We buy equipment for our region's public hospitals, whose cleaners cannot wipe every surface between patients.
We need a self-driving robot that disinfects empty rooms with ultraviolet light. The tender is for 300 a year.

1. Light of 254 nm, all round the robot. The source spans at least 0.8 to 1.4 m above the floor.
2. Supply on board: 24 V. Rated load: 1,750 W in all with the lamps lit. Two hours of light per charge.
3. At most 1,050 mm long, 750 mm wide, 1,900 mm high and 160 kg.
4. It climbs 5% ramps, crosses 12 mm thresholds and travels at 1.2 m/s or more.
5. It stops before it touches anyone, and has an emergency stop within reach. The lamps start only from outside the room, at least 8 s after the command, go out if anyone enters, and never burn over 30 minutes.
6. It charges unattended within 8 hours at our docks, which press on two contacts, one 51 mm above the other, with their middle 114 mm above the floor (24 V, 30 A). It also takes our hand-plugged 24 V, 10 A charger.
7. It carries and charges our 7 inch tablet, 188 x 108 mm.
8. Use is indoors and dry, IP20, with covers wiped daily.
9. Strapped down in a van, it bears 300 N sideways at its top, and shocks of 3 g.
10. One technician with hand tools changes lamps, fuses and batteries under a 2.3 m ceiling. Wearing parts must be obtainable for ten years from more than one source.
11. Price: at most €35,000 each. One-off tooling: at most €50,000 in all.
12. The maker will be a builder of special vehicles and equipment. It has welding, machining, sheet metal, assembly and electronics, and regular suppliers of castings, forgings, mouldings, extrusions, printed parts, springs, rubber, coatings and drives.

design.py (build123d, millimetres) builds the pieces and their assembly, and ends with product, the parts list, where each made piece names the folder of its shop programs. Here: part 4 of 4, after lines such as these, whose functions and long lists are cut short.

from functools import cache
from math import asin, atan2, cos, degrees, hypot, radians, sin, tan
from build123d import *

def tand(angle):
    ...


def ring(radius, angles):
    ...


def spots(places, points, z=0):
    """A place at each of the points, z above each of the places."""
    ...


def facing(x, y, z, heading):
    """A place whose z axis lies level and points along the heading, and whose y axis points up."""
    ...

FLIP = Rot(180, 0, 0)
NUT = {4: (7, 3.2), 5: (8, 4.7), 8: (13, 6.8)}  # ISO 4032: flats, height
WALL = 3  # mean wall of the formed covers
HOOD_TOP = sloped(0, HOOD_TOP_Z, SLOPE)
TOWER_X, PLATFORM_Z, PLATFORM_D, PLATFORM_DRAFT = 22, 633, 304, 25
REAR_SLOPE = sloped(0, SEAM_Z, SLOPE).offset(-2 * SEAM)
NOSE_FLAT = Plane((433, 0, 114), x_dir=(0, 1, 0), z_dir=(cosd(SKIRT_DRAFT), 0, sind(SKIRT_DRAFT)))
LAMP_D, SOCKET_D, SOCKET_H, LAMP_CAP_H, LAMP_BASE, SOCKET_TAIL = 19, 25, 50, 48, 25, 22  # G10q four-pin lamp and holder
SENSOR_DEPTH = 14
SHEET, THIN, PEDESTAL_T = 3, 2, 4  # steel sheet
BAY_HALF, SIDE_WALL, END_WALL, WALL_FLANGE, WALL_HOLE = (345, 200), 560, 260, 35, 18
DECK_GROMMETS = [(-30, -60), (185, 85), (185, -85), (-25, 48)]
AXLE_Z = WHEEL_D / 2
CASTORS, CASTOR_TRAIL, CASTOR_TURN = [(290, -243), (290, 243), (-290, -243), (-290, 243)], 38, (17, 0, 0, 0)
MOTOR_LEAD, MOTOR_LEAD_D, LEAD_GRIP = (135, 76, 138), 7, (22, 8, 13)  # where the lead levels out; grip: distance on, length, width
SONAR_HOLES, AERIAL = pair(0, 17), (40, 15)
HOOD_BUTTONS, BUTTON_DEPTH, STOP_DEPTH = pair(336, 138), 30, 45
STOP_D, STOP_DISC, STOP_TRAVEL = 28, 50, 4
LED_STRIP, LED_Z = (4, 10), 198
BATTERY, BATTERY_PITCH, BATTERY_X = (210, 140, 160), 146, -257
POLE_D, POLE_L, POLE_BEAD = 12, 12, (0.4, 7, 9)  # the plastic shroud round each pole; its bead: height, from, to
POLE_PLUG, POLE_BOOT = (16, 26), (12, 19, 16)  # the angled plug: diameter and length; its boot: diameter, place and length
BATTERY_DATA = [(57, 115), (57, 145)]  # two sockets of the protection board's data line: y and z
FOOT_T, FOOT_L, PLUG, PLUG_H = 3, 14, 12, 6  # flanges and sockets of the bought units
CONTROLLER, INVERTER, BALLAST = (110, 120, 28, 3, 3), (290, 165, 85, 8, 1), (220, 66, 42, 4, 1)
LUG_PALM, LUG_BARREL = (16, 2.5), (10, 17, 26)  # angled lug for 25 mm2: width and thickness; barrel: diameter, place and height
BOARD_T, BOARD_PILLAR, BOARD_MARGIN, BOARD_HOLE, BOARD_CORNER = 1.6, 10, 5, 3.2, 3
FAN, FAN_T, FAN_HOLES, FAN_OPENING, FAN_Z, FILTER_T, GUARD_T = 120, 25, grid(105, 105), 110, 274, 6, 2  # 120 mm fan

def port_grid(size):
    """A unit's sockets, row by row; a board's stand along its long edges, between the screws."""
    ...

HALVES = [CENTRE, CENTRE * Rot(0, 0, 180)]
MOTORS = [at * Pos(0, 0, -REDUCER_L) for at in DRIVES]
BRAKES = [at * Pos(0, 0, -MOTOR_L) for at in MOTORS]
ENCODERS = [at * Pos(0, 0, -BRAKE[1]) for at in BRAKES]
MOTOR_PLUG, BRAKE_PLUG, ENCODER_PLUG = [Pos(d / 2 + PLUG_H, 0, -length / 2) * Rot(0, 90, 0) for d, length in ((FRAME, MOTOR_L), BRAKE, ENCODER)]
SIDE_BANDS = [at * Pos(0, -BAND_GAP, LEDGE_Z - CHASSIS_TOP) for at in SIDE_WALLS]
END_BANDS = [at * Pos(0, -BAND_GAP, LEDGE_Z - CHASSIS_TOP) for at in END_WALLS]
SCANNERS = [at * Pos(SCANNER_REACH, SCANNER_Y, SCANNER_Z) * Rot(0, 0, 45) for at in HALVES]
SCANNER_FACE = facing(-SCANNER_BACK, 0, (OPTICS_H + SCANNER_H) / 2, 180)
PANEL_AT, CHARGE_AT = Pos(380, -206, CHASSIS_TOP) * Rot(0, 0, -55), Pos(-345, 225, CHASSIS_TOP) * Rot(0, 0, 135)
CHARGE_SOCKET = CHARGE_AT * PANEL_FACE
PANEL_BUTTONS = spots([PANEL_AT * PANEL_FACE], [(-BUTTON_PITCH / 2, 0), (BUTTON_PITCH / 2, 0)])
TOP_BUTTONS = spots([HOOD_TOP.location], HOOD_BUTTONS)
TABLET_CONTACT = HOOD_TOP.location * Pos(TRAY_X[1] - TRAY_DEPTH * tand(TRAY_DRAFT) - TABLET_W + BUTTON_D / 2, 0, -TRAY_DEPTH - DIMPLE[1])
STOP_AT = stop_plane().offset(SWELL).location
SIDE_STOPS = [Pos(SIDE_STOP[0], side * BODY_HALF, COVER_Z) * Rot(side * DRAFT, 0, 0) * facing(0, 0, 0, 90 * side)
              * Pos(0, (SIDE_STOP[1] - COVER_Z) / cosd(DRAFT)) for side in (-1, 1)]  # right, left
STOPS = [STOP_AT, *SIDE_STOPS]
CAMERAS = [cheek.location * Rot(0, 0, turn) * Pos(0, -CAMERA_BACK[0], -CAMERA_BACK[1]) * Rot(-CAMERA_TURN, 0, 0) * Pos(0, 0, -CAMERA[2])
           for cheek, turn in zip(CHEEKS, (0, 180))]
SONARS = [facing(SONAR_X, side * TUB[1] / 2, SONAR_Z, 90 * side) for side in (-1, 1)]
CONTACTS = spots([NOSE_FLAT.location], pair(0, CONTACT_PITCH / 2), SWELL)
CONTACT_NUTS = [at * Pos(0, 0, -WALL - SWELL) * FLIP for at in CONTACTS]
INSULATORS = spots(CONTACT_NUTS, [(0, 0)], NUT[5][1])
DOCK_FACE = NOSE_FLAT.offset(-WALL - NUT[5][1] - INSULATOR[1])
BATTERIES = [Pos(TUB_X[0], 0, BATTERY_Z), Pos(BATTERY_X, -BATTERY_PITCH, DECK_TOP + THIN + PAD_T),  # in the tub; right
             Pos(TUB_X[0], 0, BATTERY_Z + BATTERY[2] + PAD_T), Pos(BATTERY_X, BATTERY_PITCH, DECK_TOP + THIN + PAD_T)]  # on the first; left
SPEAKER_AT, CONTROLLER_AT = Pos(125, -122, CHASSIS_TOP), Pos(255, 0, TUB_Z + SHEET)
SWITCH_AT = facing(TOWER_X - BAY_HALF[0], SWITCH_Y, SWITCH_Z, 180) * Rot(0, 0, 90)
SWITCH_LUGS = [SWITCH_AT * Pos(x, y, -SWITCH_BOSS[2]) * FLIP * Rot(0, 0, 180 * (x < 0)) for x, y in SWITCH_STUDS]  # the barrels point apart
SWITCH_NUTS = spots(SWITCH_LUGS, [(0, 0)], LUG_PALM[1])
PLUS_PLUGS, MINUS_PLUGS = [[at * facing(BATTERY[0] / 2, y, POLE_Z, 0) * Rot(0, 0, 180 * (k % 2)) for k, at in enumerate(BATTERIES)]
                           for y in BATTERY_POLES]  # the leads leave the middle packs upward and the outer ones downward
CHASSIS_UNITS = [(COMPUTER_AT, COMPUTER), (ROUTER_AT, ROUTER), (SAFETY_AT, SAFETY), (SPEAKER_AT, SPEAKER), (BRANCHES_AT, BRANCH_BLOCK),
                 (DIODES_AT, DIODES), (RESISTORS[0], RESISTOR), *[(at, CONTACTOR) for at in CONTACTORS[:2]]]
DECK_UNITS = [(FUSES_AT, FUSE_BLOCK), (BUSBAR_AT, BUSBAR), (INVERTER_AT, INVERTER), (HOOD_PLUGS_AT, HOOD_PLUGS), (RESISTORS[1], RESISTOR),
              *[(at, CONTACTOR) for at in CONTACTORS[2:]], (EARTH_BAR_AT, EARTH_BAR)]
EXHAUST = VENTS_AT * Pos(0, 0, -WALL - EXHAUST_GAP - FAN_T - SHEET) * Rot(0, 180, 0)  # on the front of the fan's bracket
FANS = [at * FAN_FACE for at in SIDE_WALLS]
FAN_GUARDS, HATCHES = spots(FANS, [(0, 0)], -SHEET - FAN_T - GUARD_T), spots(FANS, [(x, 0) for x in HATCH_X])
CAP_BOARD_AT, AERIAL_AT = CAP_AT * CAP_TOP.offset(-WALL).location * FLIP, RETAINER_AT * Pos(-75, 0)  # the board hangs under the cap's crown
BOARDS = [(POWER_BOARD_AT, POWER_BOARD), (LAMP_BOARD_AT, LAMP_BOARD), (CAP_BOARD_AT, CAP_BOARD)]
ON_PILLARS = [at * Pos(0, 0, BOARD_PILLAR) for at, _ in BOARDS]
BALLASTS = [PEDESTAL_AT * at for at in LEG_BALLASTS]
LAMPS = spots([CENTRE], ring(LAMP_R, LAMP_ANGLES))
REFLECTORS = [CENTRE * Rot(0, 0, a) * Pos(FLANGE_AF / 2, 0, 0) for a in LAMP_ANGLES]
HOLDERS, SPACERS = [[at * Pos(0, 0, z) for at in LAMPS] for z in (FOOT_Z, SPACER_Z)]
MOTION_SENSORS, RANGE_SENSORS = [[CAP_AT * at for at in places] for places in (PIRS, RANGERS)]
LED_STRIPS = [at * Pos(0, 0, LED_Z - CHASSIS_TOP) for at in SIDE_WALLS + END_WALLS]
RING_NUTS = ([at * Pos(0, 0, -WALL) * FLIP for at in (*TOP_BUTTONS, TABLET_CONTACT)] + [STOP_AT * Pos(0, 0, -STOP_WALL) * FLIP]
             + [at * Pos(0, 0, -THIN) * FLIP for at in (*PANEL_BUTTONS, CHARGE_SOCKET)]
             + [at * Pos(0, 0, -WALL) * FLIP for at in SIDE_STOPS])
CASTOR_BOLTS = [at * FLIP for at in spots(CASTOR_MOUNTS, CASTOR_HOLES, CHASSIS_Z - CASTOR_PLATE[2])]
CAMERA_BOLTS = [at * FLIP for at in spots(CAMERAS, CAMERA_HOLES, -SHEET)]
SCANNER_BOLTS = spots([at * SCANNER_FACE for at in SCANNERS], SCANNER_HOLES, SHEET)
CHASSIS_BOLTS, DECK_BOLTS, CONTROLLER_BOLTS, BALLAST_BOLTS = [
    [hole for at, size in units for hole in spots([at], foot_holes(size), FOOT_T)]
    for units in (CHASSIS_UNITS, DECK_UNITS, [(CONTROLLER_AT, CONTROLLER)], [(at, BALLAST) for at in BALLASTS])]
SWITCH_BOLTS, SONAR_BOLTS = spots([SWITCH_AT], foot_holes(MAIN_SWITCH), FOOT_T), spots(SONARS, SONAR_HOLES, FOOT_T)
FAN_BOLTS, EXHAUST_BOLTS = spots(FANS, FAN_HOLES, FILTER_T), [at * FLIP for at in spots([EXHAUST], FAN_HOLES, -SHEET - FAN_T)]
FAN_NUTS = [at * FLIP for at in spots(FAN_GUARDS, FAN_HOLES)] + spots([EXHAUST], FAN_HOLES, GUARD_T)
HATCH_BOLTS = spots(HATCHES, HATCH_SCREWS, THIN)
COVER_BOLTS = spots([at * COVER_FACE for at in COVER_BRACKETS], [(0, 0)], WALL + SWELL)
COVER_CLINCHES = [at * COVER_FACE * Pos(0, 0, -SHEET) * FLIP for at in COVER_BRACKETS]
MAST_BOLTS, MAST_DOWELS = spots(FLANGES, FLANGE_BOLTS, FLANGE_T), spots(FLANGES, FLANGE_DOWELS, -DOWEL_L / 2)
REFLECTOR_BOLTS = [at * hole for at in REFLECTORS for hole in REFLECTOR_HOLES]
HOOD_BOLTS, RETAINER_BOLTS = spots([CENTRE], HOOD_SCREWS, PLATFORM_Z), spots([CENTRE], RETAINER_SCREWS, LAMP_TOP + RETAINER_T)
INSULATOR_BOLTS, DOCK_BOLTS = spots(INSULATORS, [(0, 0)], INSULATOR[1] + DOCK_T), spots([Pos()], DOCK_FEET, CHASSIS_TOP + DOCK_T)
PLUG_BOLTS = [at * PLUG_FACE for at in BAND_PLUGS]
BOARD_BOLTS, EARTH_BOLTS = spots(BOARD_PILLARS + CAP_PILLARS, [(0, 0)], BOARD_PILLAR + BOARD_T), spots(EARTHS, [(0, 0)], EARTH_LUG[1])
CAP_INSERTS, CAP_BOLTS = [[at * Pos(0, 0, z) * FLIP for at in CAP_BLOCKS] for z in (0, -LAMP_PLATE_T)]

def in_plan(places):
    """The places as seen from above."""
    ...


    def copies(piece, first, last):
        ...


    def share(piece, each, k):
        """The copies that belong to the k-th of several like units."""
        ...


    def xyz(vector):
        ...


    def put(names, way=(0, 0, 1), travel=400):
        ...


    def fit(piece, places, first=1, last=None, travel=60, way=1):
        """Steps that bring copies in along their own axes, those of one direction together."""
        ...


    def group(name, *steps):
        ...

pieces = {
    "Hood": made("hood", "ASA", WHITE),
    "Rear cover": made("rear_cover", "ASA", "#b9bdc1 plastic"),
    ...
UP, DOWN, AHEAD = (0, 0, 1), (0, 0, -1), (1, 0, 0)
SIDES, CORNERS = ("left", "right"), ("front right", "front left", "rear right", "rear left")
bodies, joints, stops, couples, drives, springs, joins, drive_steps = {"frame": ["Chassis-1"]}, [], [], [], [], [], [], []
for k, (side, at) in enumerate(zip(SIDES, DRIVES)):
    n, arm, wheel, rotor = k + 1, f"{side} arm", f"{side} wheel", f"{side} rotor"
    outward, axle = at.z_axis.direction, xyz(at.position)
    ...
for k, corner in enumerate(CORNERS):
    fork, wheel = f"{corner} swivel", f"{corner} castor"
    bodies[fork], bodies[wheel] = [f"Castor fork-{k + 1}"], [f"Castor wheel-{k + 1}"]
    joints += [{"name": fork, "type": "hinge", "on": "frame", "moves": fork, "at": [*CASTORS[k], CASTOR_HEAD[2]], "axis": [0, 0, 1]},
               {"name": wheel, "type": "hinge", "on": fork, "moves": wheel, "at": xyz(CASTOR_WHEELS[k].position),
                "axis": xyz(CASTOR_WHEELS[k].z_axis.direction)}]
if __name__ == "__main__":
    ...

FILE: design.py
    for n, (button, at) in enumerate(zip(("stop button", "right stop button", "left stop button"), STOPS), 1):
        bodies[button] = [f"Stop head-{n}"]
        joints.append({"name": button, "type": "slide", "on": "frame", "moves": button, "at": xyz(at.position),
                       "axis": xyz(-at.z_axis.direction), "range": [0, STOP_TRAVEL], "holds_by": [f"Stop head-{n}", f"Stop switch-{n}"]})
        stops.append({"joint": button, "at": STOP_TRAVEL, "between": [f"Stop head-{n}", f"Stop switch-{n}"]})

    def joined(names, to, how):
        return [[name, to, how] for name in names]

    # The steel weldments are MIG welded, the mast TIG welded; blocks and sensors are bonded with methacrylate
    joins += joined(["Front tub-1"] + copies("Hanger", 1, 4) + copies("Side wall", 1, 2) + copies("End wall", 1, 2), "Chassis-1", "weld")
    joins += joined(copies("Gusset", 1, 2), "Pedestal-1", "weld") + joined(copies("Mast flange", 1, 2), "Mast-1", "weld")
    joins += joined(copies("Controller nut", 1, 4), "Front tub-1", "press") + joined(copies("Carrier nut", 1, 2), "Camera carrier-1", "press")
    joins += [[f"Cover nut-{n}", f"Cover bracket-{n}", "press"] for n in (1, 2)]
    joins += joined(copies("Mast nut", 1, 4), "Pedestal-1", "press") + joined(copies("Cover pin", 1, 4), "Deck-1", "press")
    joins += joined(copies("Grommet", 1, 4), "Deck-1", "snap") + joined(["Dock grommet-1"], "Dock bracket-1", "snap")
    joins += [[f"{pole} plug-{n}", f"Battery-{n}", "snap"] for pole in ("Plus", "Minus") for n in range(1, 5)]
    joins += joined(copies("Cord grip", 1, 2), "Chassis-1", "glue")
    joins += joined(copies("Cover block", 1, 2), "Hood-1", "glue") + joined(copies("Cover block", 3, 4) + copies("Cover rest", 1, 2), "Rear cover-1", "glue")
    joins += joined(copies("Cap block", 1, 4) + copies("Cap pillar", 1, 4) + copies("Motion sensor", 1, 4) + copies("Range sensor", 1, 2), "Cap-1", "glue")
    joins += [[f"Cap insert-{n}", f"Cap block-{n}", "press"] for n in range(1, 5)]
    for n in range(1, 9):  # the cushions are stretched over holder and lamp cap, and the lower one's ribs grip the sleeve
        joins += joined([f"Lamp holder-{n}", f"Quartz sleeve-{n}"], f"Cushion-{n}", "press") + [[f"Cushion-{n + 8}", f"Lamp cap-{n}", "press"]]
    joins += joined(copies("Contact frame", 1, 2), "Nose panel-1", "glue") + joined(["Aerial-1"], "Upper lamp plate-1", "glue")
    for k, (base, how) in enumerate((("Battery tub-1", "glue"), ("Battery tray-1", "glue"), ("Battery-1", "rests"), ("Battery tray-2", "glue"))):
        joins += joined(share("Battery pad", 2, k), base, how)
    joins += joined(["Strap foam-2"], "Short strap-1", "glue") + joined(["Strap foam-1", "Strap foam-3"], "Long strap-1", "glue")
    wall_steps = []
    for k, plate in enumerate(("Lower lamp plate-1", "Upper lamp plate-1")):
        side_wall, end_wall = f"Side wall-{k + 1}", f"End wall-{k + 1}"
        side_nuts, end_nuts = share("Deck nut", 2, k) + share("Pedestal nut", 2, k), share("Deck nut", 2, k + 2)
        joins += joined(side_nuts, side_wall, "press") + joined(end_nuts, end_wall, "press") + joined(share("Mast dowel", 2, k), plate, "press")
        joins += [[f"Side LED strip-{k + 1}", side_wall, "glue"], [f"End LED strip-{k + 1}", end_wall, "glue"],
                  [f"Contact stud-{k + 1}", f"Dock contact-{k + 1}", "press"]]
        wall_steps += [step for wall, nuts in ((side_wall, side_nuts), (end_wall, end_nuts))
                       for step in (group(wall.lower(), put(wall), put(nuts, DOWN, 200)), put("@" + wall.lower()))]

    def slid(name, *moves):
        """A piece that goes down beside a wall's flange and is pushed under it."""
        return {"put": [name], "path": [list(move) for move in moves]}

    def round_tower(piece, places):
        """Screws that are brought in between the lamps' places and then driven along the mast."""
        return [slid(f"{piece}-{n}", xyz(at.z_axis.direction * 60), xyz(Vector(at.position.X - TOWER_X, at.position.Y).normalized() * 450))
                for n, at in enumerate(places, 1)]

    def board_steps(name, first, last, pillars=None):
        way = (BOARD_BOLTS[first - 1].z_axis.direction, 100)
        return [put(pillars or copies("Board pillar", first, last), *way), put(name, *way), put(copies("Board screw", first, last), *way)]

    def lamp_step(n, at):
        """A lamp in its sleeve goes sideways through the upper plate's mouth, and down onto its holder."""
        outward = Vector(at.position.X - TOWER_X, at.position.Y).normalized()
        return {"put": [f"{piece}-{n}" for piece in ("UV lamp", "Lamp cap", "Lamp spacer", "Quartz sleeve")], "path": [[0, 0, SOCKET_H], xyz(outward * 400)]}

    order = [
        put("Chassis-1"), group("front tub", put("Front tub-1"), put(copies("Controller nut", 1, 4), DOWN, 20)), put("@front tub", DOWN),
        put(copies("Hanger", 1, 4), DOWN), *wall_steps,
        put(["Spring seat-2", "Spring seat-4", "Buffer-1", "Buffer-2"] + copies("Buffer pillar", 1, 2), DOWN), put(copies("Buffer", 3, 4), DOWN),
        *[slid(name, (-40, 0, 0), (0, 0, -150)) for name in copies("Cord grip", 1, 2)], *drive_steps,
        *[put([f"Castor {part}-{n}" for part in ("mount", "fork", "wheel")], DOWN) for n in range(1, 5)],
        *fit("Castor screw", CASTOR_BOLTS, travel=200),
        put("Motor controller-1"), put(copies("Controller screw", 1, 4)),
        group("cameras", put("Camera carrier-1"), put(copies("Carrier nut", 1, 2), UP, 120), *fit("Depth camera", CAMERAS),
              *fit("Camera screw", CAMERA_BOLTS, travel=80)),
        put("@cameras", AHEAD, 150), put(copies("Carrier screw", 1, 2), DOWN, 80),
        *fit("Ultrasonic sensor", SONARS, travel=250), *fit("Sensor screw", SONAR_BOLTS, travel=250),
        group("battery tub", put("Battery tub-1"), put(copies("Battery pad", 1, 2))), put("@battery tub", DOWN, 250), put(copies("Tub screw", 1, 4), DOWN, 200),
        put(copies("Skirt pillar", 1, 10)), put("Skirt-1"),
        *[group(f"contact {n}", put(f"Dock contact-{n}"), put(f"Contact stud-{n}", NOSE_FLAT.z_dir, 30)) for n in (1, 2)],
        group("dock bracket", put("Dock bracket-1"), put("Dock grommet-1", DOCK_FACE.z_dir, 30)),
        group("nose", put("Nose panel-1"), *[put(f"@contact {n}", NOSE_FLAT.z_dir, 60) for n in (1, 2)],
              *fit("Contact frame", CONTACTS, travel=100), *fit("Contact nut", CONTACT_NUTS, travel=80),
              *fit("Contact insulator", INSULATORS, travel=80),  # each lead's lug lies between nut and insulator
              put("@dock bracket", (-1, 0, 0), 100), *fit("Dock screw", INSULATOR_BOLTS)),
        put("@nose", AHEAD, 150), put(copies("Dock screw", 3, 4)),
        put(copies("Side LED strip", 1, 2) + copies("End LED strip", 1, 2)),
        slid("Fan-1", (0, 45, 0), (0, 0, 200)), slid("Fan-2", (0, -45, 0), (0, 0, 200)), put(copies("Fan filter", 1, 2)),
        *fit("Fan screw", FAN_BOLTS, travel=140), *fit("Finger guard", FAN_GUARDS, way=-1), *fit("Guard nut", FAN_NUTS, 1, 8),
        *[put(f"{kind} diffuser-{k + 1}", -bands[k].y_axis.direction, 150) for kind, bands in (("Side", SIDE_BANDS), ("End", END_BANDS))
          for k in (0, 1)],
        put(copies("Band screw", 1, 10)),
        *fit("Main switch", [SWITCH_AT], travel=150), *fit("Switch screw", SWITCH_BOLTS, travel=150),
        *fit("Switch lug", SWITCH_LUGS), *fit("Switch nut", SWITCH_NUTS), put("Earth lug-1"), put("Earth screw-1"),
        *[slid(name, (0, -30, 0), (0, 0, 220)) for name in ("Computer-1", "Router-1")],
        slid("Safety controller-1", (0, 20, 0), (0, 0, 220)),
        put(copies("Contactor", 1, 2) + ["Precharge resistor-1", "Charging diodes-1", "Speaker-1"]), slid("Branch fuse block-1", (0, -20, 0), (0, 0, 220)),
        put(copies("Bay screw", 1, len(CHASSIS_BOLTS))), *board_steps("Power board-1", 1, 5),
        put("Button panel-1", PANEL_AT.x_axis.direction, 100), put("Charge bracket-1"), put(copies("Bracket screw", 1, 4)),
        put(["Brake release button-1", "Power button-1"], PANEL_BUTTONS[0].z_axis.direction, 120),
        put("Charging socket-1", CHARGE_SOCKET.z_axis.direction, 150),
        *fit("Ring nut", RING_NUTS, 5, 7, 35), put(copies("Band plug", 1, 4)), *fit("Plug screw", PLUG_BOLTS, travel=150),
        *[step for k, at in enumerate(SCANNERS) for step in (
            group(f"scanner {k + 1}", put(f"Scanner bracket-{k + 1}"), put([f"Scanner-{k + 1}", f"Scanner window-{k + 1}"], at.x_axis.direction, 60),
                  *fit("Scanner screw", SCANNER_BOLTS, 4 * k + 1, 4 * k + 4)), put(f"@scanner {k + 1}", UP if k else at.x_axis.direction))],
        put(copies("Scanner foot screw", 1, 4)),
        group("deck", put("Deck-1"), put(copies("Cover pin", 1, 4) + copies("Grommet", 1, 4), UP, 40)), put("@deck"), put(copies("Deck screw", 1, 8)),
        *fit("Hatch", HATCHES, travel=150), *fit("Hatch screw", HATCH_BOLTS, travel=150),
        *[step for n, at in enumerate(COVER_CLINCHES, 1) for step in (
            group(f"cover bracket {n}", put(f"Cover bracket-{n}"), put(f"Cover nut-{n}", at.z_axis.direction, 60)), put(f"@cover bracket {n}"))],
        put(copies("Cover bracket screw", 1, 4)),
        put(["Fuse block-1", "Busbar-1", "Inverter-1", "Hood connector-1", "Precharge resistor-2", "Earth bar-1"] + copies("Contactor", 3, 4)),
        put(copies("Switchgear screw", 1, len(DECK_BOLTS))), *board_steps("Lamp board-1", 6, 9),
        put("Battery-1"),  # its plugs go on from above, through the open well
        *[slid(f"{pole} plug-1", (POLE_L + 3, 0, 0), (0, 0, 60), (-80, 0, 0), (0, 0, 200)) for pole in ("Plus", "Minus")],
        put(copies("Battery pad", 5, 6)), put("Battery-3"),
        group("short strap", put("Short strap-1"), put("Strap foam-2", DOWN, 100)), put("@short strap"), put(copies("Short strap screw", 1, 4)),
        put(copies("Battery tray", 1, 2)), put(copies("Battery pad", 3, 4) + copies("Battery pad", 7, 8)), put(["Battery-2", "Battery-4"]),
        group("long strap", put("Long strap-1"), put(["Strap foam-1", "Strap foam-3"], DOWN, 200)), put("@long strap"), put(copies("Long strap screw", 1, 4)),
        *[slid(f"{pole} plug-{n}", (POLE_L + 3, 0, 0), (0, 0, 250)) for pole in ("Plus", "Minus") for n in (2, 3, 4)],
        group("exhaust", put("Fan bracket-1"), *fit("Fan", FANS + [EXHAUST], 3, way=-1), *fit("Exhaust screw", EXHAUST_BOLTS),
              *fit("Finger guard", FAN_GUARDS + [EXHAUST], 3), *fit("Guard nut", FAN_NUTS, 9)),
        put("@exhaust"), put(copies("Fan bracket screw", 1, 2)),
        group("pedestal", put("Pedestal-1"), put(copies("Gusset", 1, 2), DOWN, 300), put(copies("Mast nut", 1, 4), DOWN, 300)), put("@pedestal"),
        put(copies("Pedestal screw", 1, 4)), *fit("Ballast", BALLASTS, travel=250), *fit("Ballast screw", BALLAST_BOLTS, travel=250),
        group("lower plate", put("Lower lamp plate-1"), put(copies("Mast dowel", 1, 2)), put("Earth lug-2", DOWN, 30), put("Earth screw-2", DOWN, 30)),
        put("@lower plate"), put("Tower seal-1"),
        group("mast", put("Mast-1"), put("Mast flange-1", DOWN, 40), put("Mast flange-2", UP, 40), put("Earth lug-3", DOWN, 30),
              put("Earth screw-3", DOWN, 30)),
        put("@mast"),
        *round_tower("Foot screw", MAST_BOLTS[:4]),
        group("upper plate", put("Upper lamp plate-1"), put(copies("Mast dowel", 3, 4), DOWN, 30)), put("@upper plate"),
        *round_tower("Head screw", MAST_BOLTS[4:]),
        *[put(f"Reflector-{k + 1}", at.x_axis.direction, 200) for k, at in enumerate(REFLECTORS)],
        *fit("Reflector screw", REFLECTOR_BOLTS, travel=200),
        put(copies("Lamp holder", 1, 8), UP, 1100), put(copies("Cushion", 1, 8), UP, 1100),
        group("hood", put("Hood-1"), put(copies("Cover block", 1, 2), DOWN, 200),
              put(["Arming button-1", "Restart button-1", "Tablet contact-1"], HOOD_TOP.z_dir, 160), *fit("Stop disc", STOPS, travel=160),
              *[put([f"Stop switch-{n}", f"Stop head-{n}"], at.z_axis.direction, 160) for n, at in enumerate(STOPS, 1)],
              *fit("Ring nut", RING_NUTS, 1, 4, 400), *fit("Ring nut", RING_NUTS, 8, 9, 150)),
        put("@hood", UP, 1500), *round_tower("Hood screw", HOOD_BOLTS),  # the hood passes the tower only while the glass is out
        *[lamp_step(n, at) for n, at in enumerate(LAMPS, 1)],
        put(copies("Cushion", 9, 16)), put(["Retainer-1", "Aerial-1"]), put(copies("Retainer screw", 1, 4)),
        *[group(f"cap block {n}", put(f"Cap block-{n}"), put(f"Cap insert-{n}", DOWN, 20)) for n in range(1, 5)],
        group("cap", put("Cap-1"), *fit("Motion sensor", MOTION_SENSORS), *fit("Range sensor", RANGE_SENSORS, way=-1),
              *[put(f"@cap block {n}", DOWN, 60) for n in range(1, 5)], *board_steps("Cap board-1", 10, 13, copies("Cap pillar", 1, 4))),
        put("@cap"), *round_tower("Cap screw", CAP_BOLTS),
        group("rear cover", put("Rear cover-1"), put(copies("Cover block", 3, 4), DOWN, 200), put(copies("Cover rest", 1, 2), AHEAD, 700)),
        put("@rear cover", -REAR_SLOPE.x_dir, 650),
        *fit("Cover screw", COVER_BOLTS),
    ]

    def sockets(at, size):
        return spots([at], port_grid(size), size[2] + PLUG_H * (size[2] != BOARD_T))

    def tail(at, depth, aside=0):
        """Where a lead leaves the back of a panel fitting."""
        return at * Pos(aside, 0, -depth) * FLIP

    def lead(d, finish, start, end, *via, on="frame"):
        """A cable that leaves each socket along its axis and rounds each point between at over three diameters.

        A single number for the points is the height at which it crosses from one upright socket to the other."""
        radius = 3.3 * d
        via = [Vector(p) for p in via] if isinstance(via[0], tuple) else [Vector(*in_plan([at])[0], via[0]) for at in (start, end)]

        def clear_of(at, point):
            upright = abs(at.z_axis.direction.Z) > 0.999
            return (at * Pos(0, 0, abs(point.Z - at.position.Z) if upright else radius + 4)).position

        corners = [start.position, clear_of(start, via[0]), *via, clear_of(end, via[-1]), end.position]
        corners = [p for p, before in zip(corners, [None] + corners) if before is None or (p - before).length > 0.1]
        ways = [(b - a).normalized() for a, b in zip(corners, corners[1:])]
        through = [(corners[0], ways[0])]
        for corner, before, after in zip(corners[1:], ways, ways[1:]):
            reach = max(radius * tand(before.get_angle(after) / 2), d / 2)
            through += [(corner - before * reach, before), (corner + after * reach, after)]
        through.append((corners[-1], ways[-1]))
        return {"d": d, "finish": finish, "through": [[on if k < 2 else "frame", xyz(p), xyz(way)] for k, (p, way) in enumerate(through)]}

    def up_through(grommet, slot, low, high):
        """Eight places round a grommet's bore, and slot 8 in its middle."""
        (x, y), (dx, dy) = DECK_GROMMETS[grommet], ring(12 * (slot < 8), [45 * slot])[0]
        return (x + dx, y + dy, low), (x + dx, y + dy, high)

    def down_through(grommet, slot, high, low):
        return up_through(grommet, slot, low, high)[::-1]

    RED, DARK, SIGNAL, MAINS, EARTH = "red rubber", "black rubber", "grey rubber", "white rubber", "#7fb52a rubber"
    plus, minus = [[at * Pos(0, POLE_BOOT[2], POLE_BOOT[1]) * Rot(-90, 0, 0) for at in plugs] for plugs in (PLUS_PLUGS, MINUS_PLUGS)]
    data_in, data_out = [[at * facing(BATTERY[0] / 2 - 2, y, z, 0) for at in BATTERIES] for y, z in BATTERY_DATA]

    fuse, busbar, inverter, hood, lamp_resistor, lamps_1, lamps_2, earth_bar = [sockets(*unit_at) for unit_at in DECK_UNITS]
    computer, router, safety, speaker, branch, diodes, drive_resistor, drive_1, drive_2 = [sockets(*unit_at) for unit_at in CHASSIS_UNITS]
    switch = [at * Pos(LUG_BARREL[1], 0, LUG_BARREL[2]) for at in SWITCH_LUGS]
    power, timer, cap = [sockets(at, size) for at, (_, size) in zip(ON_PILLARS, BOARDS)]
    controller, ballast = sockets(CONTROLLER_AT, CONTROLLER), [sockets(at, BALLAST) for at in BALLASTS]
    dock_minus, dock_plus = [at * Pos(3 * way, way * NUT[5][0] / 2, -WALL - NUT[5][1] / 2) * Rot(-90 * way, 0, 0) for at, way in zip(CONTACTS, (1, -1))]
    strips = [at * Pos(way * (wall - 10) / 2, -LED_STRIP[0] / 2, 0) * Rot(0, 90 * way, 0)
              for at, way, wall in zip(LED_STRIPS, (1, -1, -1, 1), (SIDE_WALL, SIDE_WALL, END_WALL, END_WALL))]
    fans = [at * Pos(way * FAN / 2, 0, -SHEET - FAN_T / 2) * Rot(0, 90 * way, 0) for at, way in zip(FANS + [EXHAUST], (1, -1, -1))]
    aerial = AERIAL_AT * facing(AERIAL[0] / 2, 0, AERIAL[1] / 2, 0)
    scanners = [at * SCANNER_FACE * Pos(0, 0, PLUG) for at in SCANNERS]
    earths = [at * Pos(0, 0, 5) for at in EARTH_BOLTS]
    holders = [tail(at, SOCKET_TAIL) for at in HOLDERS]

    def on_side(k, *points):
        """Points about the tower's axis, on the right side or turned to the left."""
        return [tuple((HALVES[k] * Pos(p)).position) for p in points]

    def stud_side(at):
        """Where a thin lead shares a contactor's stud."""
        return at * Pos(0, PLUG / 2, -PLUG_H / 2) * Rot(-90, 0, 0)

    # - 24 V battery rail: four packs, each by two touch-proof plugs and its 40 A fuse, then the main switch and the branch fuses;
    #   return by the busbar; 75 A when lit
    # - 24 V drive rail, 50 A fuse: two contactors in series, to the motor controller; 22 A rated, 66 A peak on 16 mm2
    #   each motor has a channel of the controller and a 4 mm2 lead; each encoder feeds the controller and the safety controller
    # - 24 V lamp rail, 100 A fuse: two contactors in series, to the inverter; 69 A on 25 mm2
    #   in each pair the first contactor charges the load's capacitors through 10 ohms, and the second then bridges the resistor
    # - 230 V from the inverter, 6.7 A, to four ballasts, three-core with earth; a four-core PTFE lead from a ballast to each holder
    # - earth: a bar on the bare deck, with a terminal and a lead each for inverter, chassis, lower lamp plate and mast;
    #   each reflector is screwed bare to both of the mast's flanges
    # - 24 V auxiliary rail, 10 A fuse, 6 A: through the power board's load switch and its blade fuses of 3 A or less to the safety controller
    #   (with scanners, coils and brakes), the computer (with cameras, ultrasonic sensors and speaker), the motor controller's logic,
    #   the lamp board and three fans
    # - 12 V, 2 A, from the power board: router and light band, whose data line has 5 V levels
    # - 5 V, 2 A, from the power board: the tablet contact alone, current-limited, and dead while the tray is empty
    # - 5 V, 0.1 A, from the lamp board to the cap board: four motion sensors and two range sensors
    # - 24 V charging, each way through its own diode and fuse to the packs' side of the main switch, so that contacts and socket are never live
    #   from the packs: 30 A from the dock on 6 mm2, 6 hours; 10 A from the socket, 16 hours
    # The computer reads the packs and the motor controller by CAN, and power board and lamp board by RS-232; a 24 V output carries the tablet's start.
    # The safety controller reads on two channels each the three stop switches in series, the scanners, the encoders and the cap board, and also the socket's pilot,
    # the restart, arming and release buttons and the mirror contacts of all four contactors. Each coil is fed by an output of its own.
    # Drives: it picks the scanners' fields by speed. A stop ramps the wheels down; after 0.8 s torque goes off, contactors open and brakes close.
    # For pushing, the release button feeds the brakes only while it is held, through the stop switches' third contacts; it keeps the drive rail open.
    # Lamps: the arming button only arms them. They light when the tablet starts them from outside the room, 8 s later at the soonest, and once
    # the cap board sees nobody. The safety controller and the lamp board each time the 8 s and the 30 minutes, and either can put them out.
    # While they burn, the light band is dimmed to a tenth and the drives' contactors are open, to keep within 1,750 W.
    # The power button switches the auxiliary rail on, and off once the computer has halted.
    # The main switch parts every load from packs and chargers alike; the packs still charge while it is locked off.
    # With the rear cover off, every fuse and the power board can be reached; hood and lamps stay where they are.
    # The hood's four leads unplug at the hood connector; the cap's two have a loop, and unplug at its board.
    cables = [
        lead(8, RED, plus[0], fuse[2], (-32, 48, 259), *up_through(3, 4, 335, 411)),
        lead(8, DARK, minus[0], busbar[3], (-33, -54, 268), *up_through(0, 3, 335, 405)),
        lead(8, RED, plus[1], fuse[3], (-69, -74, 450)),
        lead(8, RED, plus[2], fuse[1], 412),
        lead(8, RED, plus[3], fuse[4], (-113, 127, 442)),
        lead(8, DARK, minus[1], busbar[0], 420),
        lead(8, DARK, minus[2], busbar[2], 410),
        lead(8, DARK, minus[3], busbar[1], (-78, 51, 434)),
        lead(9, RED, fuse[0], switch[1], (-39, 83, 430), *down_through(3, 2, 369, 332), (-146, 122, 284)),
        lead(9, RED, switch[0], branch[0], (-241, 111, 239)),
        lead(9, RED, branch[1], lamps_1[2], (-168, 118, 223), *up_through(3, 0, 335, 442)),
        lead(9, RED, lamps_1[0], lamps_2[0], 442),
        lead(9, RED, lamps_2[2], inverter[4], 477),
        lead(9, DARK, inverter[3], busbar[8], 474),
        *[lead(3, RED, resistor[k], stud_side(contactor[2 * k]), (*in_plan([resistor[k]])[0], stud_side(contactor[2 * k]).position.Z))
          for resistor, contactor in ((lamp_resistor, lamps_2), (drive_resistor, drive_2)) for k in (0, 1)],
        lead(4, EARTH, inverter[2], earth_bar[1], 462),
        lead(4, EARTH, earth_bar[0], earths[0], *down_through(2, 8, 386, 252)),
        lead(4, EARTH, earth_bar[3], earths[1], 530),
        lead(4, EARTH, earth_bar[2], earths[2], (148, -2, 430)),
        lead(8, RED, branch[2], drive_1[2], (-70, 80, 255)),
        lead(8, RED, drive_1[0], drive_2[0], 250),
        lead(8, RED, drive_2[2], controller[3], 250),
        lead(8, DARK, controller[4], busbar[7], *up_through(0, 1, 278, 428)),
        lead(4, RED, branch[3], power[9] * Pos(-2.5, 0), (-102, 68, 211), (-100, -73, 218)),
        lead(4, DARK, busbar[5], power[9] * Pos(2.5, 0), *down_through(0, 6, 392, 335), (-203, -93, 199)),
        lead(5, RED, dock_plus, diodes[0], (318, -3, 114), (318, -3, 300)),
        lead(5, DARK, dock_minus, busbar[6], (333, 4, 104), (289, 2, 330), *up_through(0, 7, 332, 394)),
        lead(5, RED, diodes[1], fuse[5], (-10, 0, 241), *up_through(3, 6, 330, 362), (-18, 82, 401)),
        lead(4, RED, tail(CHARGE_SOCKET, BUTTON_DEPTH, 5), diodes[3], (-270, 139, 176), (-243, 106, 171), (-62, 72, 212)),
        lead(4, RED, diodes[2], fuse[6], (-10, 20, 197), *up_through(3, 7, 320, 362), (-22, 49, 398)),
        lead(3, SIGNAL, tail(CHARGE_SOCKET, BUTTON_DEPTH), safety[7], (-300, 180, 240), (-70, 100, 330), (-65, -80, 320)),
        lead(4, DARK, tail(CHARGE_SOCKET, BUTTON_DEPTH, -5), busbar[4], (-295, 189, 254), (-284, 162, 324), (-61, 74, 323), *up_through(0, 5, 252, 392)),
        lead(3, SIGNAL, computer[0], data_in[0], (-69, 63, 236), (-86, 53, 188)),
        lead(3, SIGNAL, data_out[0], data_in[2], (-85, 57, 270)),
        lead(3, SIGNAL, data_out[2], data_in[1], (-70, 57, 380), (-68, -70, 400), (-75, -89, 472)),
        lead(3, SIGNAL, data_out[1], data_out[3], (-66, -89, 502), (-66, 89, 502), (-120, 100, 512), (-120, 203, 512)),
        *[lead(MOTOR_LEAD_D, DARK, MOTORS[k] * MOTOR_PLUG, controller[8 - 6 * k], (95, side * MOTOR_LEAD[1], AXLE_Z - 15),
               (MOTOR_LEAD[0], side * MOTOR_LEAD[1], MOTOR_LEAD[2]), on=f"{SIDES[k]} arm") for k, side in enumerate((1, -1))],
        *[lead(4, DARK, BRAKES[k] * BRAKE_PLUG, power[14 + k], (91, side * 55, 79), (145, side * 57, 119), (210, side * 52, 172), *onward, on=f"{SIDES[k]} arm")
          for k, (side, *onward) in enumerate(((1, (210, 53, 189), (123, -3, 236), (-161, -102, 197)), (-1, (210, -53, 193), (-52, -63, 198))))],
        *[cable for k, side in enumerate((1, -1)) for cable in (
            lead(3, SIGNAL, ENCODERS[k] * ENCODER_PLUG * Pos(-2, 0), controller[6 - 6 * k], (47, side * 26, 67), (150, side * 31, 103),
                 on=f"{SIDES[k]} arm"),
            lead(3, SIGNAL, ENCODERS[k] * ENCODER_PLUG * Pos(2, 0), safety[13 - 7 * k], (82, side * 17, 62), (146, side * 23, 92), (194, side * 24, 135),
                 (181, side * 23, 257), on=f"{SIDES[k]} arm"))],
        lead(5, SIGNAL, controller[5], computer[5], 274),
        lead(4, SIGNAL, controller[1], safety[12], 300),
        lead(3, DARK, controller[7], power[16], (242, 30, 148), (58, -86, 195)),
        lead(5, DARK, power[11], computer[4], (-107, -74, 203), (22, 70, 238)),
        lead(4, DARK, power[13], router[0], (-178, -105, 198), (-123, -82, 211)),
        lead(5, DARK, power[0], safety[5], (-218, -165, 202), (-12, -156, 256)),
        lead(3, DARK, fans[0], power[1], (92, -167, 262), (4, -167, 241), (-89, -168, 220), (-218, -161, 195)),
        lead(3, DARK, fans[1], power[10], (93, 169, 271), (-110, -78, 222), (-211, -88, 195)),
        lead(3, DARK, fans[2], timer[7], (-345, -68, 420), (-70, -20, 420)),
        lead(3, DARK, strips[0], power[5], (313, -190, 181), (-133, -165, 195)),
        lead(3, DARK, strips[1], power[17], (313, 185, 202), (142, 93, 209), (-97, -67, 194)),
        lead(3, DARK, strips[2], power[6], (-17, -180, 204)),
        lead(3, DARK, strips[3], power[2], (-301, -145, 197)),
        lead(4, SIGNAL, tail(PANEL_BUTTONS[1], BUTTON_DEPTH), power[8], (-74, -172, 198)),
        lead(4, SIGNAL, tail(PANEL_BUTTONS[0], BUTTON_DEPTH), power[7], (-81, -177, 199)),
        lead(5, SIGNAL, router[3], computer[11], 246),
        lead(4, SIGNAL, speaker[0], computer[6], (-17, 100, 240)),
        lead(5, SIGNAL, safety[8], computer[1], 262),
        *[lead(4, SIGNAL, at * FLIP, computer[9 + k], (329, side * 70, 147), (303, side * 42, 137), (289, side * 13, 282 + 8 * k))
          for k, (at, side) in enumerate(zip(CAMERAS, (-1, 1)))],
        *[lead(3, SIGNAL, at * FLIP, computer[7 + k], (378, side * 56, 105), (322, side * 56, 125), (322, side * 56, 306 + 8 * k))
          for k, (at, side) in enumerate(zip(SONARS, (-1, 1)))],
        lead(6, SIGNAL, scanners[0] * Pos(-3.5, 0), safety[11], (251, 114, 258)),
        lead(6, SIGNAL, scanners[1] * Pos(-3.5, 0), safety[0], (-217, -105, 259)),
        lead(5, SIGNAL, scanners[0] * Pos(3.5, 0), router[5], (300, 150, 250)),
        lead(5, SIGNAL, scanners[1] * Pos(3.5, 0), router[1], (-241, -127, 251), (-1, -36, 223)),
        lead(4, DARK, safety[9], drive_1[1], 270),
        lead(4, DARK, safety[10], drive_2[1], 285),
        lead(5, SIGNAL, tail(STOP_AT, STOP_DEPTH), hood[3], (370, -60, 465), (330, -160, 465), (180, -212, 410)),
        lead(4, SIGNAL, tail(SIDE_STOPS[0], STOP_DEPTH), tail(STOP_AT, STOP_DEPTH, 6), (250, -207, 505), (350, -178, 478), (384, -62, 462)),
        lead(4, SIGNAL, tail(SIDE_STOPS[1], STOP_DEPTH), tail(STOP_AT * Pos(0, 7), STOP_DEPTH), (250, 207, 505), (350, 178, 478), (372, 60, 466)),
        lead(4, SIGNAL, tail(TOP_BUTTONS[1], BUTTON_DEPTH), hood[2], (320, 90, 488), (240, -120, 488), (180, -205, 430), (40, -221, 418)),
        lead(5, SIGNAL, tail(TOP_BUTTONS[0], BUTTON_DEPTH), hood[1], (300, -156, 479), (75, -232, 430), (44, -232, 416)),
        lead(4, DARK, tail(TABLET_CONTACT, BUTTON_DEPTH), hood[0], (136, -179, 461)),
        lead(6, SIGNAL, hood[4], safety[4], (175, -214, 402), *down_through(2, 6, 400, 320)),
        lead(4, SIGNAL, hood[5], timer[5], (168, -208, 395), (165, -100, 392)),
        lead(5, DARK, hood[6], power[3], (119, -243, 395), *down_through(2, 7, 363, 320), (-173, -157, 216)),
        lead(4, DARK, power[12], timer[6], (-66, -89, 198), *up_through(2, 5, 335, 389)),
        lead(4, SIGNAL, computer[3], timer[12], *up_through(1, 5, 314, 394)),
        lead(5, SIGNAL, safety[3], timer[4], *up_through(2, 3, 296, 402)),
        lead(4, DARK, timer[8], lamps_1[1], 438),
        lead(4, DARK, timer[10], lamps_2[1], 460),
        lead(3, SIGNAL, timer[13], inverter[5], 505),
        lead(4, SIGNAL, timer[9], cap[3], (50, -33, 480), (30, -9, 560), (32, -8, 1637), (110, -7, 1637), (99, 70, 1640), (42, 38, 1653)),
        lead(5, SIGNAL, safety[2], cap[8], *up_through(0, 8, 300, 480), (22, 8, 560), (22, 8, 1652), (100, -20, 1655), (90, -80, 1650), (36, -70, 1650)),
        lead(3, DARK, router[2], aerial, *up_through(1, 0, 300, 470), (60, 30, 470), (10, 0, 520), (10, 0, 1640)),
        *[lead(3, SIGNAL, tail(at, SENSOR_DEPTH), cap[socket], (at.position.X / 2 + TOWER_X / 2, at.position.Y / 2, at.position.Z))
          for at, socket in zip(MOTION_SENSORS + RANGE_SENSORS, (4, 0, 5, 9, 2, 7))],
        *[cable for k, side in enumerate((-1, 1)) for cable in (
            lead(6, MAINS, inverter[7 * k], ballast[2 * k][1], (196, side * 188, 465), (74, side * 222, 463)),
            lead(6, MAINS, inverter[1 + 5 * k], ballast[2 * k + 1][1], (187, side * 163, 511), (100, side * 200, 511)),
            lead(5, MAINS, ballast[2 * k + 1][0], holders[(5 + 4 * k) % 8], *on_side(k, (-66, -159, 579))),
            lead(5, MAINS, ballast[2 * k + 1][3], holders[(7 + 4 * k) % 8], *on_side(k, (73, -156, 575))),
            lead(5, MAINS, ballast[2 * k][0], holders[(6 + 4 * k) % 8], *on_side(k, (-54, -186, 513), (-20, -156, 577))),
            lead(5, MAINS, ballast[2 * k][3], holders[4 * k], *on_side(k, (109, -177, 521), (122, -41, 585))))],
        lead(3, SIGNAL, ballast[0][2], timer[2], (90, -208, 440), (165, -195, 440), (160, -100, 420)),
        lead(3, SIGNAL, ballast[1][2], timer[3], (122, -173, 498), (147, -165, 491), (170, -88, 406)),
        lead(3, SIGNAL, ballast[2][2], timer[0], (-89, 199, 403), (-112, 153, 386)),
        lead(3, SIGNAL, ballast[3][2], timer[11], (49, 184, 505), (157, 168, 491), (162, 50, 427)),
    ]

    product = {
        "name": "UV-C disinfection robot",
        "yearly": 300,
        "pieces": pieces,
        "bodies": bodies,
        "joins": joins,
        "joints": joints,
        "stops": stops,
        "couples": couples,
        "drives": drives,
        "springs": springs,
        "rolls": {"along": [1, 0, 0], "wheels": [[f"{side} wheel", f"Tread-{k + 1}"] for k, side in enumerate(SIDES)]
                  + [[f"{corner} castor", f"Castor wheel-{k + 1}"] for k, corner in enumerate(CORNERS)]},
        "cables": cables,
        "order": order,
        "show": [
            {"move": {"roll": 120, "front right swivel": -CASTOR_TURN[0]}, "seconds": 0.8},
            {"light": True, "seconds": 0.6},
            {"move": {"roll": 700}, "seconds": 1.8, "steady": True},
            {"move": {f"{corner} swivel": 180 - turn for corner, turn in zip(CORNERS, CASTOR_TURN)}, "seconds": 0.8},
            {"move": {"roll": 0}, "seconds": 1.8},
            {"move": {"stop button": STOP_TRAVEL}, "seconds": 0.3},
            {"light": False, "seconds": 0.4},
        ],
        "spec": {"size": [930, 740, 1710], "grams": 140000, "volts": 24, "watts": 1750, "ip": 20, "run_hours": 2},
    }
